Technicians who join optical fibre by fusion splicing need a flat, square end on every glass fibre before it goes into the splicer. They work at benches, in vans and beside street cabinets, with damp hands and glass dust about. They need a small hand-worked fibre cleaver that needs no power and gives the same end whoever uses it. Once cut, the new end must not be touched again by the cutting edge.

The glass is 125 µm across. It comes in three coverings, and the splicers in use set the length of bare glass. Offcuts are sharp, so they travel in a closed container on the tool, which must not spill when turned over. The user renews the worn edge on site with small hand tools.

The maker is a small precision-machining shop. It has three-axis machines only, and one fitter sets and tries each tool by hand.

| Target | Limit |
|---|---|
| Yearly volume | 4,000 |
| Coverings taken | 0.25, 0.9 and 3 mm |
| Bare length left after the cut | 8 to 20 mm, to be set by the user |
| End angle, mean | below 0.5° |
| Hand force for a cut | at most 5 N |
| Cuts before a new cutting edge is bought | at least 40,000 |
| Size, shut, with container, ready to cut or not | 70 long x 95 wide x 60 mm high |
| Mass | at most 350 g |
| Hand leaning on the middle of the top, shut | 100 N |
| Shove on the part worked by hand, along its travel | 50 N |
| Push down on the middle of the offcut container | 20 N |

**Design reasoning**

**What a square break demands**

Glass breaks flat when a shallow scratch is opened by clean bending. The tool must hold the covering, pinch the bare glass on both sides of the cut, scratch it from below, then bend it from above. The scratch depth matters most: I set the blade's crown 0.05 mm above the lower clamp pads. Every choice that moves the blade or the pads is judged against that figure.

**Getting 40,000 cuts and a level scratch into 70 mm**

| Choice | Taken | Weighed | Why it loses |
|---|---|---|---|
| Edge | 22 mm carbide disc, 16 places at 3 heights | straight edge | lying along the travel, it rubs its whole length at every cut; three heights would have to last 13,300 cuts each, against 830 for each of the disc's 48 places |
| Blade's path | straight carriage | swinging arm | its pivot must lie under the fibre, so its radius is about 30 mm; over grooves 4.4 mm apart the crown drops 2.2²/60 = 0.08 mm |
| Guide | miniature ball slide | plain dovetail | 0.03 mm of running play is over half the scratch setting |
| Clamp load | magnet against a set stop | finger pressure | the load changes with the user |
| Break | cam on the carriage | second lever | the user could press before the blade is clear |

The disc lies below a 6 mm deck and reaches up through a slot. The carriage runs in a side slot under the deck, with its slide on the slot's wall. The fibre lies 32.5 mm above the bench, the lid's top is at 47 mm and its cap plate ends at 50.6 mm.

**Holding the fibre**

A moulded holder has three grooves and a scale. Ticks mark 11 to 20 mm and the holder's end marks 10 mm. The near pads are only 2 mm wide, which lets the covering come within 7.75 mm of the cut. Two crush ribs press the holder against one wall of its channel, which keeps the fibre square to the blade's travel. A steel flap, pulled down by three magnets, presses foam onto the covering.

Four rubber pads pinch the glass with 11.5 mm clear between them. Each pad is bonded to its bar and then skimmed to 3.85 mm from the bar's back, so glue thickness drops out. The lid turns on two ball bearings. A stop screw, set from below with the lid shut, fixes the squeeze. I estimate 11 N of magnet pull at the clamps, of which the pads take 6 N; this is to be tested.

**One push scratches, breaks and latches**

The carriage starts 15 mm forward. A cam beside the blade then holds the anvil up by 1.5 mm. The crown is 2.6 mm ahead of the nearest fibre, where the disc's edge is 0.26 mm below the pads, so shutting the lid does not press glass onto it.

Pushed rearward, the crown passes under the fibre. The cam leaves the anvil's follower only at the end of the stroke, when the crown is about 8 mm past the last groove. The anvil drops and its rubber tip pushes the glass 0.6 mm below the pads' plane. The follower now stands in front of the cam's end and latches the carriage.

Lifting the lid frees it. The holder carries the glass about 0.3 mm above the pads, so the held end springs up before the blade returns. The smallest gap to the crown is 0.21 mm, with 3 mm cord.

The return spring (0.3 mm wire, 26 working coils, 34 mm free, 12 mm fitted) has a rate of 0.126 N/mm and gives 0.126 x 22 = 2.8 N at the latch. The anvil spring gives 1.6 N when raised, which at a friction of 0.3 adds 0.5 N. The push is about 3.3 N.

**Renewing the edge**

The disc sits on a ground 3.995 mm spigot and turns by a sixteenth. Its bracket is a lever on a pivot pin. An eccentric 25.6 mm away lifts it by 0.7 mm, and the blade, 7.4 mm from the pin, moves by 0.2 mm each way. Two lock screws hold the setting. With the offcut box lifted off, the disc leaves upward through the deck's slot.

**Pieces, materials and what each process asks**

At 4,000 a year on three-axis machines I mill the body. A casting would still need its clamp, slide and holder seats milled.

| Pieces | Material | Process and its demands |
|---|---|---|
| Body, lid, cap plate, carriage | aluminium 6061 | milled, tumbled, anodised; round inside corners, bearing seats bored in line |
| Clamp bars | aluminium 6061 | milled, tumbled; one shape for all four |
| Anvil | stainless 303 | milled |
| Blade bracket | 42CrMo4 steel | milled, spigot ground, nickel plated with fits masked |
| Hinge shaft, blade washer | stainless 303 | turned; shaft slotted after, washer's face ground |
| Eccentric, spacers, spring guide | brass C360 | turned |
| Holder | PBT-GF30 | moulded; draft, cored underside |
| Offcut box and cover | ABS | moulded; even walls, pins for the hinge holes, no draft on the backs of the box's two ribs |
| Label | TPU | moulded; peels off the slide's screws |
| Flap; keeper | stainless 430; DC01 steel | cut from sheet; flap bent, keeper nickel plated |
| Pads, buffer, foot | NBR | die-cut; clamp pads skimmed on their bars |
| Flap cushion; blade guard | foam; polycarbonate | die-cut |
| Two springs | spring steel | coiled, closed ends |

Bought: disc, ball slide, 683 and F683 bearings, magnets, dowels, knurled pins, screws, washers and nuts.

**Order of assembly**

1. Bond the stop pin into the body; screw in the slide.
2. Load the carriage with pivot pin, buffer, guide and return spring. A wire holds the spring back while the carriage is screwed on.
3. Fit eccentric, bracket, blade and guard.
4. Fit the keeper, the lower clamps and the finished holder.
5. Build up the lid with magnet, clamps, anvil, spring and cap plate.
6. Pass the hinge shaft through and lock its nuts. The bearings' outer rings are bonded, and their compound sets only after this, so the nuts load the inner rings alone.
7. Set lid stop and blade height; make trial cuts.
8. Add box, label and foot.

**Leaning on it**

With 100 N on the cap plate's middle, 26.3 mm from the hinge, the stop screw at 47.7 mm takes 55 N. The screw is 9.4 mm off the lid's middle, so the far bearing takes 44 N, nearly all the rest. The shaft sees 44 x 5.3 / 2.62 = 89 MPa, against about 240 MPa for annealed 303. If the 10 x 2.4 mm floor beside the hinge lug carried it alone, it would see 44 x 23.3 / 9.6 = 107 MPa, against about 275 MPa yield.

**Check against the brief**

| Target | Verdict |
|---|---|
| 4,000 a year | not costed; setting by one fitter is the likely limit. About 1,700 hours a year give him 25 minutes a tool, which a trial batch must confirm |
| Three coverings | met, one groove each |
| 8 to 20 mm | met, measured to the 0.25 or 0.9 mm covering; 8 mm is judged at the pad's edge, without a tick. The jacket of a 3 mm cord must end 20 mm from the cut; only its inner buffer comes nearer |
| End angle | to be tested by several users, as the push's speed is theirs |
| 5 N | met by calculation, 3.3 N before the slide's own friction |
| 40,000 cuts | to be tested; 48 places need 830 cuts each |
| 70 x 95 x 60 mm | met: 60 with the carriage forward, 82.3, 50.6 |
| 350 g | met, about 300 g |
| 100 N on top | met by calculation |
| 50 N shove | to be tested. The pins are strong enough: 50 x 3.7 / 0.785 = 236 MPa in the hardened follower at the latch, 50 x 2.6 / 2.65 = 49 MPa in the rear stop's pin. But an off-centre push also twists the ball slide, and the front stop's rubber buffer gives first. Before release the twist must be checked against the slide maker's rating, and the buffer's give against the 2 mm between disc and slot end |
| 20 N on the box | met by calculation. Held by its strap alone, the box would pull its two M2 screws with 20 x 10.75 / 2.2 = 98 N, which is slight for them, but would bend the ABS strap beside them to about 49 x 5.7 / 7.05 = 40 MPa, near its yield, and strain the 1.5 mm box wall behind the strap's ends harder still. So two ribs run down the box's back to feet that bear on the body's edge below the carriage, 21.3 mm under the screws. The pull is then 20 x 10.75 / 21.3 = 10 N, the strap sees 5 x 5.7 / 7.05 = 4 MPa and the wall, if it took the bending alone, 5 x 7.2 / 1.76 = 20 MPa |
| New end untouched | to be tested; 0.21 mm clear with the crown set at 0.05 mm, but a higher setting takes as much off this gap. The full 0.2 mm of lift leaves 0.01 mm, so the holder must carry the fibre higher |
| No spill | to be tested; the cover snaps shut on a full rim |
| Damp hands, glass dust | not shown. Springs, dowels and the bracket's masked fits are bare steel, and nothing seals the ball slide. Springs and dowels must become stainless, the fits must be kept oiled and the slide needs a dust seal |
| Edge renewed on site | to be tested. Hex keys, a cross-head and a flat screwdriver do it, but the eccentric still needs marks for the three heights |

Still open: the loose offcut stays on the far pad, where the returning blade can touch it, and the user drops it into the box by hand. Bare fingers must not lift sharp glass, so the instructions call for the tweezers of the splicing kit. The buyer must be asked whether that will do; if not, the tool needs a catcher for the offcut.

Trade-offs I accept: the anvil slides dry. The fits of the height setting leave about 0.02 mm of lost motion, so the fitter approaches each setting from one side. The box must come off before the disc is turned.

design.py (build123d, millimetres) builds the pieces and their assembly, and ends with product, the parts list, where each made piece names the folder of its shop programs. Its other words: bodies: what moves as one, the first standing still; joins: how the copies of a body hold; joints: a tree, each at 0 in the pose drawn; after: joints that move first; holds_by: the pair that keeps a setting, or hand, or load; stops: copies that meet at the end of a range; loops: pins that close a linkage; followers: pushed along until they touch; springs: their two ends; order: each copy with the way it comes from, and how far; show: about six seconds of the product at work; along: threaded on before the wire is fixed; limbs: a latch, tab or flap that bends as part of its piece; yearly: how many are made in a year; spec: the ratings, loads, sizes and flows of such a product. Part 1 of 2:

FILE: design.py
"""Optical fibre cleaver. The hinge is at the rear (x = 0), the label faces -y, the fibre lies along y."""
from math import cos, radians, sin, tan

from build123d import *


PITCH = {1.6: 0.35, 2: 0.4, 2.5: 0.45, 3: 0.5}
TAP_DEPTH = 4.7
EDGE = 0.4  # chamfer on the anodised pieces
DRAFT = 0.5  # on the mouldings
RUN = 0.02  # comes off a journal's radius
CLOSE = 0.01  # off the eccentric's radii, and over the pivot's diameter: these fits set the blade's height
PRESS = 0.03  # a seat is so much smaller than the dowel that is pressed into it
BOND, BEARING_BOND = 0.05, 0.02  # and so much larger for a pin or a bearing in retaining compound

# Where the work is done
DECK = 30  # above the bench
CLAMP_X, CUT_Y, FIBRE_Z = 32, 44, 32.5  # middle of the clamps, plane of the blade, face of the lower pads
CLAMP_GAP = 15.5  # between the clamps' middles
STROKE, OVERTRAVEL = 15, 0.5  # carriage: before and behind its latched place
ANVIL_DROP = 1.5
SCORE = 0.05  # crown of the blade above the lower pads
FIBRE_LIFT = 0.3  # the holder carries the glass so far above the pads: the lid bends it down, and it springs up clear of the returning blade

# Body
BODY_L, BODY_W, BODY_R, BODY_Z = 55, 57, 4, 1
HINGE_X, HINGE_D, LUG_W, LUG_R = 4.7, 3, 13, 2.5
RECESS_Z, RECESS_Y, RECESS_STEP_Y, RECESS_L, EAR_ROOM, RECESS_R = 26.4, 9, 30, 12, 10, 3
WALL_Y, LAND_Y, LAND_Z, LEDGE_Z, ROOF_Z = 32.5, 50.2, 6.5, 5.2, 24  # the carriage's slot
MOUTH_Z, MOUTH_L = 26.5, 5  # the roof rises for the finger
FLUTE_Z, FLUTE_R, FLUTE_DEPTH = 19.2, 4, 0.9
BLADE_SLOT_X, BLADE_SLOT_L, BLADE_SLOT_W = 29.5, 39.4, 10.4
CHANNEL_L, CHANNEL_DEPTH, RELIEF_L, RELIEF_W = 29.4, 2.3, 19.4, 4
SEAT_PLAY, MOULD_PLAY = 0.1, 0.2  # round what lies in a seat; where one of the two is moulded
LABEL_X, LABEL_Z, LABEL_L, LABEL_H, LABEL_R, LABEL_T, LABEL_SINK = 31.5, 14.8, 34.5, 18, 3, 1.6, 0.5
FOOT_L, FOOT_W, FOOT_R, FOOT_T = 51, 53, 7, 1.5
KEEPER_X, KEEPER_Y, KEEPER_W, KEEPER_L, KEEPER_T, KEEPER_R = 51, 46, 6, 18, 2, 2.5
KEEPER_SCREW_Y = 6
LID_STOP_Y, LID_STOP_D, LID_STOP_L = 34.6, 2.5, 5  # beside the slot's wall; set from below with the lid shut

# Guide: a 10 x 6 x 35 miniature ball slide in the slot's wall
SLIDE_L, SLIDE_W, SLIDE_H, SLIDE_PITCH, SLIDE_BASE = 35, 10, 6, 25, 2.6
SLIDE_BAR_W, SLIDE_BAR_H = 6.2, 3.2
SLIDE_X, SLIDE_BAR_X, SLIDE_Y, SLIDE_Z, GROOVE_X, GROOVE_R = 30.5, 21, 27, 18, 2.1, 3
SLIDE_SCREW_Y = 21  # the heads lie behind the label

# Hinge, on two 683 bearings (3 x 7 x 3); the far one is an F683, whose flange places the lid
BEARING_D, BEARING_W, SPACER_D, SPACER_BORE, SPACER_L = 7, 3, 4.2, 3.1, 2.2
BEARING_FLANGE_D, BEARING_FLANGE_T = 8.1, 0.8
SHAFT_D, SHAFT_L, SHAFT_THREAD, SHAFT_HEAD_D, SHAFT_HEAD_H, SHAFT_NECK = 2.99, 32.2, 6, 6, 2, 0.4
SLOT_W, SLOT_DEPTH = 1, 1  # for a screwdriver
NUT_AF, NUT_H = 5.5, 2.4

# Lid, from the hinge's axis
LID_W, LID_TOP, LID_BACK, LID_CROWN, LID_BROW = 25, 14.5, 10.3, 12.8, 38.9
NOSE_X, NOSE_TOP, NOSE_LOW, NOSE_ROOT, NOSE_R = 51.7, 12.1, 9.6, 6.8, 2.5
LEG_IN, LEG_OUT, LEG_GAP, WINDOW_TOP, WINDOW_R = 45.8, 49.6, 0.4, 7.4, 3
FORK_W, FORK_TOP, BOSS_L = 14.2, 6.8, 21
MAGNET_L, MAGNET_W, MAGNET_H, MAGNET_GAP = 12, 2, 3, 0.2
CAP_X, CAP_L, CAP_T, CAP_CHAMFER, CAP_PITCH, CAP_NOTCH, CAP_FLOOR = 31, 24, 3.6, 1.4, 18, 6, 1

# Clamps
BAR_PITCH, BAR_W, BAR_H, BAR_EAR, BAR_BLOCK = 16.5, 4, 3.7, 1.5, 12
PAD_L, PAD_T, PAD_PROUD = 8.4, 1, 0.15
PAD_STOCK = 0.5  # skimmed off once the pad is bonded, which brings every clamp to one height
SERRATIONS, SERRATION_PITCH, SERRATION_DEPTH = 11, 0.6, 0.2  # they take the glue, so that the pad lies on their crests
PAD_SQUEEZE = 0.01  # set by the lid's stop screw: about 6 N on the pads with a fibre, of the 11 N that the magnet gives there
NARROW_PAD_W = 2  # on the holder's side: the coating clears it at a cleave length of 8

# Anvil, from the face of its nose
ANVIL_X, ANVIL_MIDDLE = 31.7, (-1.8, -1.6)  # the nose lies over the three grooves, the guide between nose and follower
ANVIL_L, ANVIL_W, ANVIL_R, ANVIL_H, ANVIL_PLAY = 10.6, 7.2, 1.8, 12, 0.06
FLANGE_W, FLANGE_T, TIP_L, TIP_W, TIP_H, TIP_BELOW = 10, 1, 6, 2.5, 1.6, 0.6
FOLLOWER, FOLLOWER_D, FOLLOWER_L = (-4.1, -2.6), 2, 8  # the spring stands in line with it
ANVIL_SPRING_D, SPRING_SEAT_D, SPRING_SEAT_DEPTH, WIRE = 3.2, 3.5, 5.4, 0.3

# Carriage and blade bracket, from the blade's axis on the bracket's back
BLADE_X, BLADE_D, BLADE_BORE, BLADE_T, BLADE_BEVEL, BLADE_PLACES = 21.5, 22, 4, 2, 1.8, 16
CARRIAGE_REAR, CARRIAGE_FRONT, CARRIAGE_LOW, CARRIAGE_TOP, CARRIAGE_W, CARRIAGE_WALL = -21, 23.5, -14.5, 0.8, 17, 6
POCKET_REAR, POCKET_FRONT, POCKET_LOW, POCKET_R = -13, 21.5, -12, 3
BRACKET_REAR, BRACKET_FRONT, BRACKET_LOW, BRACKET_TOP, BRACKET_T, BRACKET_R = -10, 21, -10.5, 1.2, 3.6, 2
CAM_T, CAM_ROOT, CAM_TOP, CAM_R = 2.6, 2.2, 10, 3  # the cam rises through the deck, beside the blade
HUB_D, HUB_T, SPIGOT_D, SPIGOT_H, WASHER_D, WASHER_BORE, WASHER_T = 10, 4, 3.995, 1.8, 10, 2.7, 1.2  # the spigot is ground
LOCK_SCREWS, LOCK_HOLE, LOCK_WASHER_T = [(16.6, -1.7), (13, -7.5)], 3.4, 0.3
PIVOT, PIVOT_D, PIVOT_L, TILT = (-7.4, -2.4), 3, 8, 1.54  # the bracket is a lever: the blade rises by 0.3 of the crank's lift, 0.2 each way
ECCENTRIC, THROW, JOURNAL_D, JOURNAL_L, CRANK_D, CRANK_L = (18.2, -6.9), 0.7, 5, 3, 3.5, 3.4
TRACK_REAR, TRACK_FRONT, TRACK_Z, TRACK_W, TRACK_R = -19.5, 16, -11.4, 4.2, 0.75  # for the return spring
STOP_D, STOP_L, STOP_OUT, BUFFER = 3, 10, 4.3, 4
RETURN_SPRING_D, GUIDE_D, GUIDE_HEAD_D, GUIDE_HEAD_H = 3.2, 2.4, 3.9, 1.5
COCKING_HOLE, COCKING_D = (-8, -11), 1.5  # a wire through it holds the spring guide back while the carriage is fitted
GUARD_L, GUARD_H, GUARD_T, GUARD_INSET = 26, 7.8, 0.5, 0.8  # it ends below the blade screw and the rear carriage screw

# Fibre holder, from the clamps' middle, the label face and the underside of its nose
HOLDER_W, HOLDER_OUT, HOLDER_END, HOLDER_TOP, HOLDER_WALL, HOLDER_NOSE_W = 16, 3.8, 34, 2.6, 1.6, 12.5
CORD_X, CORD_W, CORD_STEP, CORD_FLOOR, CORD_END, CORD_NECK = -2.5, 3.3, 1.8, 1, 24, 1.2  # groove for 3 mm cord
FIBRE_GROOVES = [(0.45, 0.95, 2.1), (1.9, 0.3, 2.45)]  # place, width, floor: 0.9 mm buffer, 0.25 mm coating; walls of 0.8
SCALE_X, SCALE_MM, TICK_L, LONG_TICK_L, TICK_W, TICK_DEPTH = 7.3, range(11, 21), 3.5, 5, 0.3, 0.2  # cleave lengths; the holder's end marks 10, the narrow pad's edge 8
SCALE_REAR, SCALE_START, SCALE_H = 2.3, 23.5, 0.4  # the scale stands on a raised field
CHEEK_W, CHEEK_H = 0.8, 0.4  # a wall that fills
NOSE_CHEEK_Y, NOSE_CHEEK_L = 32, 2.6
CRUSH_RIBS, CRUSH_R, CRUSH = (2, 23), 0.5, 0.04  # they press the holder square against the front wall of its channel
HOLDER_SCREW, HOLDER_SEAT, HOLDER_BOSS = (5.1, 4), 0.3, 2.2
HOLDER_MAGNETS, DISC_D, DISC_H = [(5.4, 10.75), (5.4, 15.25), (5.4, 19.75)], 3, 2
FLAP_PIN, PIN_D, KNUCKLE_L, FLAP_LUG_R, FLAP_SEAT = (-6.3, 15.25, 4.1), 1.5, 4.8, 1.6, 2
FLAP_PIN_L, KNURL_L, KNURL_D, KNURL_RIBS = 24, 3, 1.6, 12

# Flap, from its pin
FLAP_W, FLAP_T, FLAP_TOP, FLAP_EAR_R, FLAP_STEP, FLAP_KNEE = 15.5, 0.8, 2.6, 1.7, 9.6, 17.6
FLAP_TAB, FLAP_ANGLE, FLAP_CORNER, FLAP_RELIEF = 8, 32, 2, (0.8, 2)
CUSHION_X, CUSHION_L, CUSHION_W, CUSHION_T = 5.7, 6.2, 14.5, 4.5

# Scrap box, from the cover's axis at the body's edge
BOX_AT = (15.6, BODY_W, 29)
BOX_REAR, BOX_FRONT, BOX_W, BOX_DEPTH, BOX_WALL, BOX_TAPER, BOX_R, BOX_HEEL = 2.1, 27.4, 21.5, 24, 1.5, 2.5, 2, 6
STRAP_REAR, STRAP_FRONT, STRAP_LOW, STRAP_TOP, STRAP_T = -7.5, 36.5, -4.7, 1, 3
BOX_SCREWS, BOX_SCREW_Z = [-3.6, 33], -2.5
BOX_KNUCKLE_R, BOX_PIN_Y, BOX_PIN_L, BOX_KNUCKLE_L = 1.9, 11.6, 16, 6.8
COVER_T, COVER_GAP, THUMB_R, THUMB_OUT, PANEL_X, PANEL_L, RIB_X, RIB_PITCH = 2, 0.2, 8, 3, 11.5, 16, 24, 1.8
COVER_BORE = 1.55
BOX_RIBS, BOX_RIB_W, BOX_FOOT_W, BOX_RIB_TOP, BOX_FOOT_LOW, BOX_FOOT_L = (8, 21.5), 1.5, 1, -1, -27, 5  # the feet reach below the carriage's slot
TONGUE_X, TONGUE_L, TONGUE_W, TONGUE_T = 22, 6.3, 5, 1  # the cover snaps shut by a tongue inside each side wall
NUB_Z, BEAD_Z, BEAD_R, BEAD_H = -5.65, -5, 0.5, 0.25

# Worked out
HINGE = Vector(HINGE_X, CUT_Y, FIBRE_Z)
BLADE = Vector(BLADE_X, CUT_Y - BLADE_T / 2 - HUB_T, FIBRE_Z + SCORE - BLADE_D / 2)
HOLDER, HOLDER_FOOT = Vector(CLAMP_X, 0, DECK + FIBRE_LIFT), CHANNEL_DEPTH + FIBRE_LIFT
ANVIL = Vector(ANVIL_X, CUT_Y, FIBRE_Z - TIP_BELOW + PAD_T)
BAR_SEAT = BAR_H + PAD_PROUD  # from the fibre to a bar's back
BOSS_X, BOSS_Z = CLAMP_X - HINGE_X, BAR_SEAT - PAD_SQUEEZE
LEG_X, LEG_Z = (LEG_IN + LEG_OUT) / 2, DECK + LEG_GAP - FIBRE_Z
FLANGE_SEAT = ANVIL.Z + ANVIL_H - FLANGE_T - FIBRE_Z
ANVIL_SPRING_L = FIBRE_Z + LID_TOP - (ANVIL.Z + ANVIL_H - SPRING_SEAT_DEPTH)
CAM_END = ANVIL_X + FOLLOWER[0] - FOLLOWER_D / 2 - BLADE_X
FOLLOWER_TIP = BLADE.Z + CAM_TOP - ANVIL_DROP
LID_STOP = (HINGE_X + LEG_X, LID_STOP_Y)
LONG_SPACER_L = (LID_W - LUG_W) / 2 + BEARING_FLANGE_T - BEARING_W
COVER_Y = (COVER_GAP + BOX_W) / 2
TONGUE_Y = BOX_W / 2 - BOX_WALL + NUB_Z * tan(radians(BOX_TAPER)) - BEAD_H  # from the box's middle to a tongue's face and a bead's crest
STOP_X = BLADE_X + TRACK_REAR + BUFFER + STROKE + STOP_D / 2
GUIDE = Vector(STOP_X + STOP_D / 2 + GUIDE_HEAD_H, BLADE.Y - CARRIAGE_WALL + TRACK_W / 2, BLADE.Z + TRACK_Z)
RETURN_SPRING_L = BLADE_X + TRACK_FRONT - GUIDE.X
FLAP_LOW = HOLDER_TOP + FLAP_T / 2 - FLAP_PIN[2]
SIDES = (-1, 1)
CLAMPS = [CUT_Y + s * CLAMP_GAP / 2 for s in SIDES]
BAR_SCREWS = [(CLAMP_X + s * BAR_PITCH / 2, y) for y in CLAMPS for s in SIDES]
SLIDE_SCREWS = [SLIDE_X + s * SLIDE_PITCH / 2 for s in SIDES]
CARRIAGE_SCREWS = [(SLIDE_BAR_X + s * SLIDE_PITCH / 2 - BLADE_X, SLIDE_Z - BLADE.Z) for s in SIDES]
CARRIAGE_SCREW_Y = -2.4  # under the heads

UP = (Align.CENTER, Align.CENTER, Align.MIN)
DOWN = (Align.CENTER, Align.CENTER, Align.MAX)
TO_BOX, TO_LABEL, TO_FRONT, TO_BENCH = Rot(-90, 0, 0), Rot(90, 0, 0), Rot(0, 90, 0), Rot(180, 0, 0)  # turn z that way


def side(y):
    """Sketch plane in x and z; it faces the label."""
    return Plane.XZ.offset(-y)


def span(x0, x1, y0, y1, r=0, mode=Mode.ADD):
    """Rectangle between its limits."""
    with Locations(((x0 + x1) / 2, (y0 + y1) / 2)):
        RectangleRounded(x1 - x0, y1 - y0, r, mode=mode) if r else Rectangle(x1 - x0, y1 - y0, mode=mode)


def corners(sketch, *points):
    return [sketch.vertices().sort_by_distance((*p, 0))[0] for p in points]


def bore(d, depth):
    Cylinder(d / 2, depth, align=DOWN, mode=Mode.SUBTRACT)


def tapped(d):
    """Blind thread, drilled three pitches deeper."""
    bore(d, TAP_DEPTH)
    bore(d - PITCH[d], TAP_DEPTH + 3 * PITCH[d])


def make_body():
    with BuildPart() as body:
        with BuildSketch(Plane.XY.offset(BODY_Z)):
            span(0, BODY_L, 0, BODY_W, BODY_R)
        extrude(amount=DECK - BODY_Z)
        chamfer(body.edges().filter_by(Plane.XY), EDGE)
        with BuildSketch(Plane.XY.offset(RECESS_Z)):  # room for the lid's ears and the nuts
            span(-2 * RECESS_R, RECESS_L, RECESS_Y, RECESS_STEP_Y + RECESS_R, RECESS_R)
            span(-2 * RECESS_R, EAR_ROOM, RECESS_Y + RECESS_R, CUT_Y - LUG_W / 2, RECESS_R - 0.5)
            span(-2 * RECESS_R, EAR_ROOM, CUT_Y + LUG_W / 2, BODY_W + RECESS_R, RECESS_R - 0.5)
        extrude(amount=DECK, mode=Mode.SUBTRACT)
        with BuildSketch(side(CUT_Y)) as lug:
            span(0, 2 * HINGE_X, RECESS_Z, FIBRE_Z + HINGE_X)
            fillet(lug.vertices().group_by(Axis.Y)[-1], LUG_R)
            with Locations((HINGE_X, FIBRE_Z)):
                Circle(HINGE_D / 2, mode=Mode.SUBTRACT)
        extrude(amount=LUG_W / 2, both=True)
        with BuildSketch(side(BODY_W)):  # the carriage's slot
            Polygon((0, LEDGE_Z), (BODY_L, LEDGE_Z), (BODY_L, MOUTH_Z), (BODY_L - MOUTH_L, ROOF_Z), (0, ROOF_Z), align=None)
        extrude(amount=BODY_W - WALL_Y, mode=Mode.SUBTRACT)
        with BuildSketch(side(LAND_Y)) as land:
            span(0, BODY_L, LEDGE_Z - 1, LAND_Z)
            fillet(land.vertices().group_by(Axis.Y)[-1], LAND_Z - LEDGE_Z)
        extrude(amount=LAND_Y - WALL_Y)
        with BuildSketch(side(WALL_Y)):  # seat of the ball slide
            span(GROOVE_X, BODY_L + GROOVE_R + 1, SLIDE_Z - (SLIDE_W + SEAT_PLAY) / 2, SLIDE_Z + (SLIDE_W + SEAT_PLAY) / 2, GROOVE_R)
        extrude(amount=WALL_Y - SLIDE_Y, mode=Mode.SUBTRACT)
        with BuildSketch(side(WALL_Y)):  # finger flutes
            with Locations((FLUTE_DEPTH - FLUTE_R, FLUTE_Z), (BODY_L + FLUTE_R - FLUTE_DEPTH, FLUTE_Z)):
                Circle(FLUTE_R)
        extrude(amount=WALL_Y, mode=Mode.SUBTRACT)
        with BuildSketch(Plane.XY.offset(DECK)):
            with Locations((BLADE_SLOT_X, CUT_Y)):
                RectangleRounded(BLADE_SLOT_L, BLADE_SLOT_W, RECESS_R)
        extrude(amount=ROOF_Z - DECK, mode=Mode.SUBTRACT)
        with BuildSketch(Plane.XY.offset(DECK)):  # the holder's channel, with corner reliefs
            with Locations((CLAMP_X - MOULD_PLAY / 2, CHANNEL_L / 2)):
                Rectangle(HOLDER_W + MOULD_PLAY, CHANNEL_L)
            with Locations((CLAMP_X, CHANNEL_L - RELIEF_W / 2)):
                SlotOverall(RELIEF_L, RELIEF_W)
        extrude(amount=-CHANNEL_DEPTH, mode=Mode.SUBTRACT)
        with BuildSketch(Plane.XY.offset(FIBRE_Z - BAR_SEAT)):
            with Locations(*[(CLAMP_X, y) for y in CLAMPS]):
                SlotCenterToCenter(BAR_PITCH, BAR_W + SEAT_PLAY)
        extrude(amount=BAR_H, mode=Mode.SUBTRACT)
        with BuildSketch(Plane.XY.offset(DECK)):
            with Locations((KEEPER_X, KEEPER_Y)):
                RectangleRounded(KEEPER_W + 2 * SEAT_PLAY, KEEPER_L + 2 * SEAT_PLAY, KEEPER_R + SEAT_PLAY)
        extrude(amount=-KEEPER_T, mode=Mode.SUBTRACT)
        with BuildSketch(side(0)):
            with Locations((LABEL_X, LABEL_Z)):
                RectangleRounded(LABEL_L + 2 * SEAT_PLAY, LABEL_H + 2 * SEAT_PLAY, LABEL_R + SEAT_PLAY)
        extrude(amount=-LABEL_SINK, mode=Mode.SUBTRACT)
        with BuildSketch(Plane.XY.offset(FOOT_T)):
            with Locations((BODY_L / 2, BODY_W / 2)):
                RectangleRounded(FOOT_L + 1, FOOT_W + 1, FOOT_R + 0.5)
        extrude(amount=-FOOT_T, mode=Mode.SUBTRACT)
        with Locations(*[(x, y, DECK) for x, y in BAR_SCREWS]):
            bore(1.6, DECK - ROOF_Z)
        with Locations((KEEPER_X, KEEPER_Y + KEEPER_SCREW_Y, DECK)):
            bore(2, DECK - ROOF_Z)
        with Locations((*LID_STOP, DECK)):
            bore(LID_STOP_D, DECK - ROOF_Z)
        with Locations(HOLDER + (*HOLDER_SCREW, -HOLDER_FOOT)):
            tapped(2)
        with Locations(*[Pos(BOX_AT) * Pos(x, 0, BOX_SCREW_Z) * TO_BOX for x in BOX_SCREWS]):
            tapped(2)
        with Locations(Pos(STOP_X, WALL_Y, GUIDE.Z) * TO_BOX):  # the stop pin stands on the floor of its hole
            bore(STOP_D + BOND, STOP_L - STOP_OUT)
        with Locations(*[Pos(x, 0, SLIDE_Z) * TO_LABEL for x in SLIDE_SCREWS]):
            bore(4.5, SLIDE_SCREW_Y)
            bore(2.4, SLIDE_Y)
    return body.part

def make_lid():
    with BuildPart() as lid:
        with BuildSketch(side(0)) as profile:
            Polygon((-HINGE_X, 0), (HINGE_X, 0), (HINGE_X, WINDOW_TOP), (LEG_IN, WINDOW_TOP), (LEG_IN, LEG_Z), (LEG_OUT, LEG_Z), (LEG_OUT, NOSE_ROOT), (NOSE_X, NOSE_LOW),
                    (NOSE_X, NOSE_TOP), (LID_BROW, LID_TOP), (LID_CROWN, LID_TOP), (-HINGE_X, LID_BACK), align=None)
            fillet(corners(profile, (HINGE_X, WINDOW_TOP), (LEG_IN, WINDOW_TOP), (LEG_OUT, NOSE_ROOT)), WINDOW_R)
            fillet(corners(profile, (-HINGE_X, LID_BACK), (NOSE_X, NOSE_LOW)), 2)
            fillet(corners(profile, (NOSE_X, NOSE_TOP)), 0.6)
            Circle(HINGE_X)
        extrude(amount=LID_W / 2, both=True)
        chamfer(lid.edges().filter_by(Plane.XZ), EDGE)
        with BuildSketch() as plan:
            span(-2 * HINGE_X, NOSE_X, -LID_W / 2, LID_W / 2)
            fillet(plan.vertices().group_by(Axis.X)[-1], NOSE_R)
        extrude(amount=LID_W, both=True, mode=Mode.INTERSECT)
        with BuildSketch(Plane.XY.offset(FORK_TOP)):  # fork over the body's lug
            span(-HINGE_X, HINGE_X + WINDOW_R, -FORK_W / 2, FORK_W / 2)
        extrude(amount=-FORK_TOP - HINGE_X, mode=Mode.SUBTRACT)
        with Locations(Pos(0, -LID_W / 2, 0) * TO_LABEL):
            CounterSinkHole((BEARING_D + BEARING_BOND) / 2, BEARING_D / 2 + 0.3, counter_sink_angle=90)
        with Locations((BOSS_X, 0, BOSS_Z)):  # carries the upper clamps
            Box(BOSS_L, CLAMP_GAP + BAR_W, WINDOW_TOP - BOSS_Z, align=UP)
        for width, floor in (ANVIL_W + 2 * ANVIL_PLAY, 0), (FLANGE_W + 0.5, FLANGE_SEAT):  # the anvil's guide and shoulder
            with BuildSketch(Plane.XY.offset(floor)):
                with Locations((ANVIL_X - HINGE_X + ANVIL_MIDDLE[0], ANVIL_MIDDLE[1])):
                    RectangleRounded(ANVIL_L + 2 * ANVIL_PLAY, width, ANVIL_R)
            extrude(amount=LID_TOP, mode=Mode.SUBTRACT)
        with BuildSketch(Plane.XY.offset(LEG_Z)):
            with Locations((LEG_X, 0)):
                SlotCenterToCenter(MAGNET_L, MAGNET_W + SEAT_PLAY, rotation=90)
        extrude(amount=MAGNET_H + MAGNET_GAP - LEG_GAP, mode=Mode.SUBTRACT)
        with Locations(*[Pos(x - HINGE_X, y - CUT_Y, BOSS_Z) * TO_BENCH for x, y in BAR_SCREWS]):
            tapped(1.6)
        with Locations(*[(CAP_X - HINGE_X + s * CAP_PITCH / 2, 0, LID_TOP) for s in SIDES]):
            tapped(2)
    return lid.part


def make_cap_plate():
    with BuildPart() as cap:
        Box(CAP_L, CAP_L, CAP_T, align=UP)
        chamfer(cap.edges().group_by(Axis.Z)[-1], CAP_CHAMFER)
        with BuildSketch(Plane.XY.offset(CAP_FLOOR)):
            with GridLocations(CAP_PITCH + CAP_NOTCH, 0, 2, 1):
                SlotCenterToCenter(CAP_NOTCH, CAP_NOTCH)
        extrude(amount=CAP_T, mode=Mode.SUBTRACT)
        with GridLocations(CAP_PITCH, 0, 2, 1):
            Hole(1.2)
    return cap.part


def make_clamp_bar():
    with BuildPart() as bar:
        with BuildSketch():
            SlotCenterToCenter(BAR_PITCH, BAR_W)
            with GridLocations(BAR_PITCH, 0, 2, 1):
                Circle(0.9, mode=Mode.SUBTRACT)
        extrude(amount=BAR_EAR)
        Box(BAR_BLOCK, BAR_W, BAR_H, align=UP)
        with Locations((0, 0, BAR_SEAT - PAD_T)):
            Box(PAD_L + SEAT_PLAY, BAR_W, PAD_T, align=UP, mode=Mode.SUBTRACT)
        with BuildSketch(side(0)):
            with Locations((0, BAR_SEAT - PAD_T)), GridLocations(SERRATION_PITCH, 0, SERRATIONS, 1):
                RegularPolygon(SERRATION_DEPTH, 4)
        extrude(amount=BAR_W, both=True, mode=Mode.SUBTRACT)
    return bar.part


def flat(length, width, thickness, r):
    """Piece cut from sheet."""
    with BuildPart() as piece:
        with BuildSketch():
            RectangleRounded(length, width, r)
        extrude(amount=thickness)
    return piece.part


def make_clamp_pad():
    return flat(PAD_L, BAR_W, PAD_T, 0.5)


def make_narrow_pad():
    return flat(PAD_L, NARROW_PAD_W, PAD_T, 0.5)


def make_buffer():
    """Takes the blow of the returning carriage."""
    return flat(BUFFER, BUFFER, BUFFER, TRACK_R)


def make_anvil_tip():
    return flat(TIP_L, TIP_W, PAD_T, 0.5)


def make_flap_cushion():
    return flat(CUSHION_L, CUSHION_W, CUSHION_T, 0.5)


def make_foot_pad():
    return flat(FOOT_L, FOOT_W, FOOT_T, FOOT_R)


def make_blade_guard():
    return flat(GUARD_L, GUARD_H, GUARD_T, 1.5)


def make_label():
    with BuildPart() as label:
        add(flat(LABEL_L, LABEL_H, LABEL_T, LABEL_R))
        fillet(label.edges().group_by(Axis.Z)[-1], LABEL_T - LABEL_SINK)
    return label.part


def make_keeper():
    with BuildPart() as keeper:
        add(flat(KEEPER_W, KEEPER_L, KEEPER_T, KEEPER_R))
        with Locations((0, KEEPER_SCREW_Y, KEEPER_T)):
            CounterSinkHole(1.1, 2.25, counter_sink_angle=90)
    return keeper.part


def make_anvil():
    with BuildPart() as anvil:
        Box(TIP_L, TIP_W, TIP_H, align=UP)
        for width, low in (ANVIL_W, TIP_H), (FLANGE_W, ANVIL_H - FLANGE_T):
            with BuildSketch(Plane.XY.offset(low)):
                with Locations(ANVIL_MIDDLE):
                    RectangleRounded(ANVIL_L, width, ANVIL_R)
            extrude(amount=ANVIL_H - low)
        with Locations((*FOLLOWER, ANVIL_H)):
            bore(SPRING_SEAT_D, SPRING_SEAT_DEPTH)
        with Locations(Pos(*FOLLOWER, 0) * TO_BENCH):  # the pin stands on the floor of its hole, in retaining compound
            bore(FOLLOWER_D + BOND, FOLLOWER_TIP + FOLLOWER_L - ANVIL.Z)
    return anvil.part


def make_carriage():
    face = CARRIAGE_W - CARRIAGE_WALL
    with BuildPart() as carriage:
        with BuildSketch(side(face)):
            span(CARRIAGE_REAR, CARRIAGE_FRONT, CARRIAGE_LOW, CARRIAGE_TOP)
        extrude(amount=CARRIAGE_W)
        with BuildSketch(side(face)):  # room for the blade and its bracket
            span(POCKET_REAR, POCKET_FRONT, POCKET_LOW, CARRIAGE_TOP + POCKET_R + 1, POCKET_R)
        extrude(amount=face, mode=Mode.SUBTRACT)
        with BuildSketch(side(-CARRIAGE_WALL)):  # the stop pin and the return spring lie in this track
            span(TRACK_REAR, TRACK_FRONT, TRACK_Z - TRACK_W / 2, TRACK_Z + TRACK_W / 2, TRACK_R)
        extrude(amount=-TRACK_W, mode=Mode.SUBTRACT)
        with Locations(*[Pos(x, face, z) * TO_BOX for x, z in CARRIAGE_SCREWS]):
            bore(4.2, face - CARRIAGE_SCREW_Y)
            bore(2.2, CARRIAGE_W)
        with BuildSketch(side(0)):
            for d, places in (2, LOCK_SCREWS), (PIVOT_D - PRESS, [PIVOT]), (COCKING_D, [COCKING_HOLE]):
                with Locations(*places):
                    Circle(d / 2)
        extrude(amount=CARRIAGE_WALL, mode=Mode.SUBTRACT)
        with Locations(Pos(ECCENTRIC[0], 0, ECCENTRIC[1]) * TO_BOX):  # reamed, over its pilot hole
            bore(JOURNAL_D, JOURNAL_L)
            bore(JOURNAL_D - 0.2, JOURNAL_L + 0.6)
    return carriage.part


def make_blade_bracket():
    """Its top edge is the cam: it holds the anvil up, lets it fall at its end, and latches behind the follower."""
    with BuildPart() as bracket:
        with BuildSketch(side(0)) as plate:
            span(BRACKET_REAR, BRACKET_FRONT, BRACKET_LOW, BRACKET_TOP)
            fillet(plate.vertices().group_by(Axis.Y)[0], BRACKET_R)
            span(BRACKET_REAR, CAM_END, BRACKET_TOP, CAM_TOP)
            fillet(corners(plate, (CAM_END, BRACKET_TOP)), CAM_R)
            with Locations(*LOCK_SCREWS):
                Circle(LOCK_HOLE / 2, mode=Mode.SUBTRACT)
            with Locations(PIVOT):
                Circle((PIVOT_D + CLOSE) / 2, mode=Mode.SUBTRACT)
            with Locations((BRACKET_FRONT, ECCENTRIC[1])):  # fork for the eccentric's crank
                SlotCenterToCenter(2 * (BRACKET_FRONT - ECCENTRIC[0] + THROW), CRANK_D, mode=Mode.SUBTRACT)
        extrude(amount=-BRACKET_T)
        with BuildSketch(side(0)):  # the cam is thinner, to clear the deck's slot
            span(BRACKET_REAR, BRACKET_FRONT, CAM_ROOT, CAM_TOP)
        extrude(amount=CAM_T - BRACKET_T, mode=Mode.SUBTRACT)
        with Locations(Pos(0, BRACKET_T, 0) * TO_BOX):
            Cylinder(HUB_D / 2, HUB_T - BRACKET_T, align=UP)
        with Locations(Pos(0, HUB_T, 0) * TO_BOX):
            Cylinder(SPIGOT_D / 2, SPIGOT_H, align=UP)
            Hole(2.5 / 2)
    return bracket.part


def make_eccentric():
    with BuildPart() as eccentric:
        Cylinder(JOURNAL_D / 2 - CLOSE, JOURNAL_L - 0.1, align=DOWN)
        with Locations((THROW, 0, 0)):
            Cylinder(CRANK_D / 2 - CLOSE, CRANK_L, align=UP)
        with BuildSketch(Plane.YZ):  # for a screwdriver
            with Locations((0, CRANK_L)):
                SlotOverall(2 * SLOT_DEPTH, SLOT_W, rotation=90)
        extrude(amount=JOURNAL_D, both=True, mode=Mode.SUBTRACT)
    return eccentric.part


def tube(outer, inner, length):
    with BuildPart() as piece:
        Cylinder(outer / 2, length, align=UP)
        Hole(inner / 2)
    return piece.part


def make_blade_washer():
    with BuildPart() as washer:
        add(tube(WASHER_D, WASHER_BORE, WASHER_T))
        chamfer(washer.edges().group_by(Axis.Z)[-1].sort_by(SortBy.LENGTH)[-1], EDGE)
    return washer.part


def make_hinge_spacer():
    return tube(SPACER_D, SPACER_BORE, SPACER_L)


def make_long_spacer():
    return tube(SPACER_D, SPACER_BORE, LONG_SPACER_L)


def make_hinge_shaft():
    with BuildPart() as shaft:
        Cylinder(SHAFT_D / 2, SHAFT_L, align=DOWN)
        with Locations((0, 0, -SHAFT_L)):
            Cylinder(HINGE_D / 2, SHAFT_THREAD, align=UP)
        Cylinder(SPACER_D / 2, SHAFT_NECK, align=UP)  # bears on the inner ring alone
        with Locations((0, 0, SHAFT_NECK)):
            Cylinder(SHAFT_HEAD_D / 2, SHAFT_HEAD_H, align=UP)
        chamfer(shaft.edges().group_by(Axis.Z)[0] + shaft.edges().group_by(Axis.Z)[-1], EDGE)
        with Locations((0, 0, SHAFT_NECK + SHAFT_HEAD_H)):
            Box(SHAFT_HEAD_D, SLOT_W, SLOT_DEPTH, align=DOWN, mode=Mode.SUBTRACT)
    return shaft.part


def make_spring_guide():
    """Seats the return spring on the stop pin; its tip is the carriage's rear stop."""
    with BuildPart() as guide:
        Cylinder(GUIDE_HEAD_D / 2, GUIDE_HEAD_H, align=DOWN)
        Cylinder(GUIDE_D / 2, RETURN_SPRING_L - OVERTRAVEL, align=UP)
        chamfer(guide.edges().group_by(Axis.Z)[-1], EDGE)
    return guide.part


def make_return_spring():
    return tube(RETURN_SPRING_D, RETURN_SPRING_D - 2 * WIRE, RETURN_SPRING_L)


def make_anvil_spring():
    return tube(ANVIL_SPRING_D, ANVIL_SPRING_D - 2 * WIRE, ANVIL_SPRING_L)


def make_holder():
    half, end, (pin_x, pin_y, pin_z) = HOLDER_W / 2, CHANNEL_L - MOULD_PLAY, FLAP_PIN
    gap = FLAP_W / 2 + 0.2
    with BuildPart() as holder:
        with BuildSketch():
            span(-half, half, -HOLDER_OUT, end)
        extrude(amount=-HOLDER_FOOT, taper=DRAFT)
        with Locations(*[(CRUSH_R - half - MOULD_PLAY - CRUSH, y) for y in CRUSH_RIBS]):
            Cylinder(CRUSH_R, HOLDER_FOOT, align=DOWN)
        with BuildSketch():  # cored from below
            span(HOLDER_WALL - half, half - HOLDER_WALL, HOLDER_WALL - HOLDER_OUT, end - HOLDER_WALL, 0.8)
            span(-half, half, pin_y - 0.6, pin_y + 0.6, mode=Mode.SUBTRACT)
            for (x, first), (_, last) in (HOLDER_SCREW, HOLDER_SCREW), (HOLDER_MAGNETS[0], HOLDER_MAGNETS[-1]):
                span(x - HOLDER_BOSS, half, first - HOLDER_BOSS, last + HOLDER_BOSS, mode=Mode.SUBTRACT)
        extrude(amount=-HOLDER_FOOT, taper=-DRAFT, mode=Mode.SUBTRACT)
        with BuildSketch():
            span(-half, half, -HOLDER_OUT, end)
            span(half - HOLDER_NOSE_W, half, 0, HOLDER_END)
        extrude(amount=HOLDER_TOP, taper=DRAFT)
        with BuildSketch(side(pin_y)):  # lugs for the flap
            span(pin_x - FLAP_LUG_R, pin_x + FLAP_LUG_R, FLAP_SEAT, pin_z)
            with Locations((pin_x, pin_z)):
                Circle(FLAP_LUG_R)
                Circle(PIN_D / 2, mode=Mode.SUBTRACT)
        extrude(amount=gap + KNUCKLE_L, both=True)
        with BuildSketch(Plane.XY.offset(FLAP_SEAT)):
            span(-half, CORD_X - CORD_W / 2, pin_y - gap, pin_y + gap)
        extrude(amount=pin_z, mode=Mode.SUBTRACT)
        with BuildSketch(side(CORD_END)):
            with Locations((CORD_X, 0)):
                span(-CORD_W / 2, CORD_W / 2, CORD_STEP, HOLDER_TOP)
                flare = CORD_NECK / 2 + CORD_STEP - CORD_FLOOR
                Polygon((-CORD_NECK / 2, CORD_FLOOR), (CORD_NECK / 2, CORD_FLOOR), (flare, CORD_STEP), (-flare, CORD_STEP), align=None)
        extrude(amount=CORD_END + HOLDER_OUT, mode=Mode.SUBTRACT)
        for start, drop in (-HOLDER_OUT, 0), (CORD_END, FIBRE_LIFT):  # past the flap the floors drop, for an easy bend down to the pad
            with BuildSketch(side(HOLDER_END)):
                for x, width, floor in [(CORD_X, CORD_NECK, CORD_STEP), *FIBRE_GROOVES]:
                    span(x - width / 2, x + width / 2, floor - drop, HOLDER_TOP)
            extrude(amount=HOLDER_END - start, mode=Mode.SUBTRACT)
        with BuildSketch(Plane.XY.offset(HOLDER_TOP)):
            span(SCALE_REAR, half - 0.1, SCALE_START, HOLDER_END - 0.1)
        extrude(amount=SCALE_H)
        with BuildSketch(Plane.XY.offset(HOLDER_TOP + SCALE_H)):
            for mm in SCALE_MM:
                span(SCALE_X - (TICK_L if mm % 5 else LONG_TICK_L), SCALE_X, CUT_Y - mm - TICK_W / 2, CUT_Y - mm + TICK_W / 2)
        extrude(amount=-TICK_DEPTH, mode=Mode.SUBTRACT)
        with BuildSketch(Plane.XY.offset(HOLDER_TOP)):  # cheeks that lead the fibre under the flap, and the cord's buffer to the clamp
            with Locations((FIBRE_GROOVES[0][0], pin_y - gap - KNUCKLE_L / 2)), GridLocations(FIBRE_GROOVES[0][1] + CHEEK_W, 0, 2, 1):
                Rectangle(CHEEK_W, KNUCKLE_L)
            with Locations((CORD_X, NOSE_CHEEK_Y)), GridLocations(CORD_NECK + CHEEK_W, 0, 2, 1):
                Rectangle(CHEEK_W, NOSE_CHEEK_L)
        extrude(amount=CHEEK_H)
        with Locations((*HOLDER_SCREW, HOLDER_TOP)):
            CounterBoreHole(1.1, 2.1, HOLDER_TOP - HOLDER_SEAT)
        with Locations(*[(x, y, HOLDER_TOP) for x, y in HOLDER_MAGNETS]):
            bore(DISC_D + MOULD_PLAY, DISC_H)
    return holder.part


def make_flap():
    bend, tab = 1.5 * FLAP_T, radians(FLAP_ANGLE)  # radius in the middle of the sheet
    with BuildPart() as flap:
        with BuildSketch(side(0)):
            with BuildLine():
                FilletPolyline((-FLAP_EAR_R, FLAP_TOP), (FLAP_STEP, FLAP_TOP), (FLAP_STEP, FLAP_LOW), (FLAP_KNEE, FLAP_LOW),
                               (FLAP_KNEE + FLAP_TAB * cos(tab), FLAP_LOW + FLAP_TAB * sin(tab)), radius=bend)
            trace(line_width=FLAP_T)
        extrude(amount=FLAP_W / 2, both=True)
        fillet(flap.faces().sort_by(Axis.X)[-1].edges().sort_by(SortBy.LENGTH)[:2], FLAP_CORNER)
        with BuildSketch():
            for s in SIDES:
                span(-FLAP_EAR_R, FLAP_EAR_R + FLAP_RELIEF[0], s * FLAP_W / 2 - FLAP_RELIEF[1], s * FLAP_W / 2 + FLAP_RELIEF[1])
        extrude(amount=2 * FLAP_TOP, mode=Mode.SUBTRACT)
        ear = (FLAP_W - FLAP_T) / 2
        with BuildSketch(Plane.YZ):
            with BuildLine():
                FilletPolyline((-ear, 0), (-ear, FLAP_TOP), (ear, FLAP_TOP), (ear, 0), radius=bend)
            trace(line_width=FLAP_T)
        extrude(amount=FLAP_EAR_R, both=True)
        with Locations(*[Pos(0, s * ear, 0) * TO_BOX for s in SIDES]):
            Cylinder(FLAP_EAR_R, FLAP_T)
            Cylinder(PIN_D / 2 + 0.05, FLAP_T, mode=Mode.SUBTRACT)
    return flap.part


def tub(inset):
    """The scrap box's outside, or its inside."""
    with BuildPart() as shape:
        with BuildSketch():
            span(BOX_REAR + inset, BOX_FRONT - inset, inset, BOX_W - inset)
        extrude(amount=inset - BOX_DEPTH, taper=BOX_TAPER)
        fillet(shape.edges().group_by(Axis.Z)[0].sort_by(Axis.Y)[-1], BOX_HEEL - inset)
        flanks = shape.faces().sort_by(Axis.X)
        edges = flanks[0].edges() + flanks[-1].edges() + shape.faces().sort_by(Axis.Y)[0].edges()
        fillet([e for e in edges if e.center().Z < -1], BOX_R - inset)
    return shape.part

def make_scrap_box():
    outside, inside = tub(0), tub(BOX_WALL)
    with BuildPart() as box:
        add(outside)
        for height, thickness in (STRAP_LOW, STRAP_T), (STRAP_TOP, BOX_WALL):  # the strap that is screwed to the deck's edge
            with BuildSketch():
                span(STRAP_REAR, STRAP_FRONT, 0, thickness)
            extrude(amount=height, taper=DRAFT)
        with BuildSketch():  # the cover lies on the rim all round
            span(BOX_REAR - COVER_GAP, BOX_FRONT + COVER_GAP, 0, BOX_WALL)
        extrude(amount=STRAP_TOP, mode=Mode.SUBTRACT)
        with BuildSketch(side(0)):  # ribs whose feet bear on the body's edge; their backs have no draft, as the moulding shrinks away from the tool there
            for x in BOX_RIBS:
                Polygon((x - BOX_FOOT_W / 2, BOX_FOOT_LOW), (x + BOX_FOOT_W / 2, BOX_FOOT_LOW), (x + BOX_RIB_W / 2, BOX_RIB_TOP), (x - BOX_RIB_W / 2, BOX_RIB_TOP), align=None)
        extrude(amount=-BOX_FOOT_L)
        add(inside, mode=Mode.SUBTRACT)
        with Locations(*[Pos(TONGUE_X, BOX_W / 2 + s * (TONGUE_Y + BEAD_R), BEAD_Z) * TO_FRONT for s in SIDES]):  # beads for the cover's tongues
            Cylinder(BEAD_R, TONGUE_W + 1)
        with BuildSketch(side(STRAP_T)):
            with Locations(*[(x, (BOX_SCREW_Z + STRAP_LOW) / 2) for x in BOX_SCREWS]):
                SlotCenterToCenter(BOX_SCREW_Z - STRAP_LOW, 2.2, rotation=90)
        extrude(amount=STRAP_T, mode=Mode.SUBTRACT)
        with BuildSketch(side(BOX_PIN_Y)):  # the knuckle's square corner stops the open cover
            Circle(BOX_KNUCKLE_R)
            span(-BOX_KNUCKLE_R, 0, 0, BOX_KNUCKLE_R)
            span(0, BOX_REAR + BOX_WALL / 2, -BOX_KNUCKLE_R, 0)
            Circle(PIN_D / 2, mode=Mode.SUBTRACT)
        extrude(amount=BOX_KNUCKLE_L / 2, both=True)
    return box.part


def make_box_cover():
    with BuildPart() as cover:
        with BuildSketch():
            span(BOX_REAR, BOX_FRONT, COVER_GAP, BOX_W, BOX_R)
            with Locations((BOX_FRONT + THUMB_OUT - THUMB_R, COVER_Y)):
                Circle(THUMB_R)
        extrude(amount=COVER_T)
        fillet(cover.edges().group_by(Axis.Z)[-1], 0.5)
        with BuildSketch(Plane.XY.offset(COVER_T)):
            with Locations((PANEL_X, COVER_Y)):
                RectangleRounded(PANEL_L, PANEL_L, 0.8)
        extrude(amount=-0.3, mode=Mode.SUBTRACT)
        with BuildSketch(Plane.XY.offset(COVER_T)):  # grip ribs
            with Locations((RIB_X, COVER_Y)), GridLocations(RIB_PITCH, 0, 3, 1):
                SlotOverall(PANEL_L, RIB_PITCH / 2, rotation=90)
        extrude(amount=0.3)
        with BuildSketch(Plane.YZ.shift_origin((0, BOX_W / 2, 0)).offset(TONGUE_X)):  # each tongue's nub snaps under a bead
            Polygon((TONGUE_Y - TONGUE_T - 0.1, 0), (TONGUE_Y - TONGUE_T, -TONGUE_L), (TONGUE_Y, -TONGUE_L), (TONGUE_Y, 0), align=None)
            with Locations((TONGUE_Y + BEAD_H - BEAD_R, NUB_Z)):
                Circle(BEAD_R)
            mirror(about=Plane.YZ)
        extrude(amount=TONGUE_W / 2, both=True)
        for s in SIDES:
            with BuildSketch(side(BOX_PIN_Y + s * (BOX_KNUCKLE_L / 2 + COVER_GAP))):
                Circle(BOX_KNUCKLE_R)
                span(0, BOX_REAR + 1, 0, BOX_KNUCKLE_R)
                Circle(COVER_BORE / 2, mode=Mode.SUBTRACT)
            extrude(amount=-s * ((BOX_PIN_L - BOX_KNUCKLE_L) / 2 - COVER_GAP))
    return cover.part


# Bought parts


def make_blade():
    """Trade carbide disc, 22 x 4 x 2, with a tick at each of its cutting places."""
    flank = BLADE_D / 2 - BLADE_BEVEL
    with BuildPart() as blade:
        with BuildSketch(Plane.XZ):
            Polygon((BLADE_BORE / 2, 0), (flank, 0), (BLADE_D / 2, BLADE_T / 2), (flank, BLADE_T), (BLADE_BORE / 2, BLADE_T), align=None)
        revolve()
        with Locations((0, 0, BLADE_T)), PolarLocations(flank - 1.5, BLADE_PLACES):
            Box(2, TICK_W, 0.1, align=DOWN, mode=Mode.SUBTRACT)
    return blade.part


def slide_bar_section(play, mode):
    """The bar, with the rows of balls at its flanks."""
    span(-SLIDE_BAR_W / 2 - play, SLIDE_BAR_W / 2 + play, SLIDE_H - SLIDE_BAR_H - 2 * play, SLIDE_H, mode=mode)
    with Locations(*[(s * SLIDE_BAR_W / 2, SLIDE_H - SLIDE_BAR_H / 2 - 0.3) for s in SIDES]):
        Circle(0.8 + play / 2, mode=mode)


def make_slide_channel():
    with BuildPart() as channel:
        with BuildSketch(Plane.YZ):
            span(-SLIDE_W / 2, SLIDE_W / 2, 0, SLIDE_H - 0.5)
            slide_bar_section((SLIDE_H - SLIDE_BAR_H - SLIDE_BASE) / 2, Mode.SUBTRACT)
        extrude(amount=SLIDE_L / 2, both=True)
        with GridLocations(SLIDE_PITCH, 0, 2, 1):
            Hole(1)
    return channel.part


def make_slide_bar():
    with BuildPart() as bar:
        with BuildSketch(Plane.YZ):
            slide_bar_section(0, Mode.ADD)
        extrude(amount=SLIDE_L / 2, both=True)
        with GridLocations(SLIDE_PITCH, 0, 2, 1):
            Hole(1)
    return bar.part


def socket(key, top, depth):
    with BuildSketch(Plane.XY.offset(top - depth)) as hexagon:
        RegularPolygon(key / 2, 6, major_radius=False)
    extrude(hexagon.sketch, amount=depth, mode=Mode.SUBTRACT)


def make_cap_screw(d, length):  # ISO 4762
    head, key = {2: (3.8, 1.5), 2.5: (4.5, 2)}[d]
    with BuildPart() as screw:
        Cylinder(head / 2, d, align=UP)
        chamfer(screw.edges().group_by(Axis.Z)[-1], d / 10)
        Cylinder(d / 2, length, align=DOWN)
        socket(key, d, 0.55 * d)
    return screw.part


def make_pan_screw(d, length):  # ISO 7045
    with BuildPart() as screw:
        Cylinder(d, 0.8 * d, align=UP)
        fillet(screw.edges().group_by(Axis.Z)[-1], 0.45 * d)
        Cylinder(d / 2, length, align=DOWN)
        with Locations((0, 0, 0.8 * d)), PolarLocations(0, 2, angular_range=180):
            Box(d, d / 4, d / 2, align=DOWN, mode=Mode.SUBTRACT)
    return screw.part


def make_countersunk_screw():  # ISO 10642 M2 x 5
    with BuildPart() as screw:
        Cone(1, 2.24, 1.24, align=DOWN)
        Cylinder(1, 5, align=DOWN)
        socket(1.3, 0, 0.9)
    return screw.part


def make_set_screw():  # ISO 4026 M2.5 x 5
    with BuildPart() as screw:
        Cylinder(LID_STOP_D / 2, LID_STOP_L, align=DOWN)
        chamfer(screw.edges().group_by(Axis.Z)[0], 0.3)
        socket(1.3, 0, 2)
    return screw.part


def make_outer_ring(flanged=False):  # balls and shields go with it
    with BuildPart() as ring:
        Cylinder(BEARING_D / 2, BEARING_W, align=UP)
        if flanged:
            with Locations((0, 0, BEARING_W)):
                Cylinder(BEARING_FLANGE_D / 2, BEARING_FLANGE_T, align=DOWN)
        Hole(2.2)
    return ring.part


def make_nut(dome=False):  # ISO 4032 M3, DIN 1587 M3
    with BuildPart() as nut:
        Cylinder(NUT_AF / 2 + 0.45, NUT_H, align=UP)
        chamfer(nut.edges().filter_by(GeomType.CIRCLE), 0.45)
        with BuildSketch():
            RegularPolygon(NUT_AF / 2, 6, major_radius=False)
        extrude(amount=NUT_H, mode=Mode.INTERSECT)
        if dome:
            Cylinder(2.6, 3.4, align=UP)
            with Locations((0, 0, 3.4)):
                Sphere(2.6, arc_size1=0, align=UP)
        Cylinder(HINGE_D / 2, 3.6, align=UP, mode=Mode.SUBTRACT)
    return nut.part


def make_pin(d, length):
    with BuildPart() as pin:
        Cylinder(d / 2, length, align=UP)
        chamfer(pin.edges().filter_by(GeomType.CIRCLE), d / 10)
    return pin.part


def make_knurled_pin(length, knurl_at):
    """Hinge pin for plastics; the ribs of its straight knurl bite into the moulded hole."""
    with BuildPart() as pin:
        add(make_pin(PIN_D - 2 * RUN, length))
        with BuildSketch(Plane.XY.offset(knurl_at)):
            with PolarLocations(KNURL_D / 2 - 0.1, KNURL_RIBS):
                RegularPolygon(0.1, 4)
        extrude(amount=KNURL_L / 2, both=True)
    return pin.part


def make_lid_magnet():
    with BuildPart() as magnet:
        Box(MAGNET_W, MAGNET_L, MAGNET_H, align=UP)
    return magnet.part


if __name__ == "__main__":
    hinge, holder, anvil, box, carriage = Pos(HINGE), Pos(HOLDER), Pos(ANVIL), Pos(BOX_AT), Pos(BLADE)
    flap, cap = holder * Pos(FLAP_PIN), Pos(CAP_X, CUT_Y, FIBRE_Z + LID_TOP)
    bars = [Pos(CLAMP_X, y, FIBRE_Z - BAR_SEAT) for y in CLAMPS] + [Pos(CLAMP_X, y, FIBRE_Z + BOSS_Z) * TO_BENCH for y in CLAMPS]
    near, far = hinge * TO_LABEL * Pos(0, 0, LUG_W / 2 + SPACER_L), hinge * TO_BOX * Pos(0, 0, LUG_W / 2 + LONG_SPACER_L)  # the bearings' inner faces
    locks = [carriage * Pos(x, BRACKET_T, z) * TO_BOX for x, z in LOCK_SCREWS]
    nuts = near * Pos(0, 0, BEARING_W + SPACER_L)
    bar, pad, bar_screw, spacer = make_clamp_bar(), make_clamp_pad(), make_pan_screw(1.6, 5), make_hinge_spacer()
    inner_ring, washer = tube(4.3, HINGE_D, BEARING_W), tube(5, 2.2, LOCK_WASHER_T)
    screw_5, screw_6, screw_8, box_screw = make_cap_screw(2, 5), make_cap_screw(2, 6), make_cap_screw(2, 8), make_pan_screw(2, 6)
    magnet, narrow_pad = make_pin(DISC_D, DISC_H), make_narrow_pad()
    assembly = Compound(children=[
        Location() * make_body(),  # Body-1
        Pos(BODY_L / 2, BODY_W / 2, 0) * make_foot_pad(),  # Foot pad-1
        Pos(LABEL_X, LABEL_SINK, LABEL_Z) * TO_LABEL * make_label(),  # Label-1
        Pos(KEEPER_X, KEEPER_Y, DECK - KEEPER_T) * make_keeper(),  # Keeper-1
        Pos(KEEPER_X, KEEPER_Y + KEEPER_SCREW_Y, DECK - 0.01) * make_countersunk_screw(),  # Keeper screw-1
        *[place * bar for place in bars],  # Clamp bar
        *[Pos(0, (BAR_W - NARROW_PAD_W) / 2, 0) * place * Pos(0, 0, BAR_SEAT - PAD_T) * narrow_pad for place in bars[::2]],  # Narrow pad
        *[place * Pos(0, 0, BAR_SEAT - PAD_T) * pad for place in bars[1::2]],  # Clamp pad
        *[place * Pos(s * BAR_PITCH / 2, 0, BAR_EAR) * bar_screw for place in bars for s in SIDES],  # Clamp screw
        hinge * make_lid(),  # Lid-1
        cap * make_cap_plate(),  # Cap plate-1
        *[cap * Pos(s * CAP_PITCH / 2, 0, CAP_FLOOR) * screw_5 for s in SIDES],  # Cap screw
        hinge * Pos(LEG_X, 0, LEG_Z - LEG_GAP + MAGNET_GAP) * make_lid_magnet(),  # Lid magnet-1
        Pos(*LID_STOP, DECK + LEG_GAP - LID_STOP_L) * TO_BENCH * make_set_screw(),  # Lid stop screw-1
        near * inner_ring,  # Bearing inner ring-1
        near * make_outer_ring(),  # Bearing outer ring-1
        far * inner_ring,  # Flanged bearing inner ring-1
        far * make_outer_ring(flanged=True),  # Flanged bearing outer ring-1
        *[place * Pos(0, 0, -SPACER_L) * spacer for place in (near, nuts)],  # Hinge spacer
        far * Pos(0, 0, -LONG_SPACER_L) * make_long_spacer(),  # Long spacer-1
        far * Pos(0, 0, BEARING_W) * make_hinge_shaft(),  # Hinge shaft-1
        nuts * Rot(0, 0, 20) * make_nut(),  # Hinge nut-1
        nuts * Pos(0, 0, NUT_H) * make_nut(dome=True),  # Dome nut-1
        anvil * make_anvil(),  # Anvil-1
        anvil * Pos(0, 0, -PAD_T) * make_anvil_tip(),  # Anvil tip-1
        anvil * Pos(*FOLLOWER, FOLLOWER_TIP - ANVIL.Z) * make_pin(FOLLOWER_D, FOLLOWER_L),  # Follower pin-1
        anvil * Pos(*FOLLOWER, ANVIL_H - SPRING_SEAT_DEPTH) * make_anvil_spring(),  # Anvil spring-1
        Pos(SLIDE_X, SLIDE_Y, SLIDE_Z) * TO_BOX * make_slide_channel(),  # Slide channel-1
        Pos(SLIDE_BAR_X, SLIDE_Y, SLIDE_Z) * TO_BOX * make_slide_bar(),  # Slide bar-1
        *[Pos(x, SLIDE_SCREW_Y, SLIDE_Z) * TO_LABEL * screw_8 for x in SLIDE_SCREWS],  # Slide screw
        carriage * make_carriage(),  # Carriage-1
        *[carriage * Pos(x, CARRIAGE_SCREW_Y, z) * TO_BOX * screw_6 for x, z in CARRIAGE_SCREWS],  # Carriage screw
        carriage * Pos(CARRIAGE_REAR + GUARD_INSET + GUARD_L / 2, CARRIAGE_W - CARRIAGE_WALL, CARRIAGE_LOW + GUARD_INSET + GUARD_H / 2) * TO_BOX * make_blade_guard(),  # Blade guard-1
        Pos(STOP_X, WALL_Y + STOP_OUT, GUIDE.Z) * TO_LABEL * make_pin(STOP_D, STOP_L),  # Stop pin-1
        carriage * Pos(TRACK_REAR + BUFFER / 2, TRACK_W - CARRIAGE_WALL, TRACK_Z) * TO_LABEL * make_buffer(),  # Buffer-1
        Pos(GUIDE) * TO_FRONT * make_spring_guide(),  # Spring guide-1
        Pos(GUIDE) * TO_FRONT * make_return_spring(),  # Return spring-1
        carriage * Pos(ECCENTRIC[0], 0, ECCENTRIC[1]) * TO_BOX * make_eccentric(),  # Eccentric-1
        carriage * Pos(PIVOT[0], -CARRIAGE_WALL, PIVOT[1]) * TO_BOX * make_pin(PIVOT_D, PIVOT_L),  # Pivot pin-1
        carriage * make_blade_bracket(),  # Blade bracket-1
        *[place * washer for place in locks],  # Lock washer
        *[place * Pos(0, 0, LOCK_WASHER_T) * screw_8 for place in locks],  # Lock screw
        carriage * Pos(0, HUB_T, 0) * TO_BOX * make_blade(),  # Blade-1
        carriage * Pos(0, HUB_T + BLADE_T, 0) * TO_BOX * make_blade_washer(),  # Blade washer-1
        carriage * Pos(0, HUB_T + BLADE_T + WASHER_T, 0) * TO_BOX * make_cap_screw(2.5, 6),  # Blade screw-1
        holder * make_holder(),  # Holder-1
        holder * Pos(*HOLDER_SCREW, HOLDER_SEAT) * screw_6,  # Holder screw-1
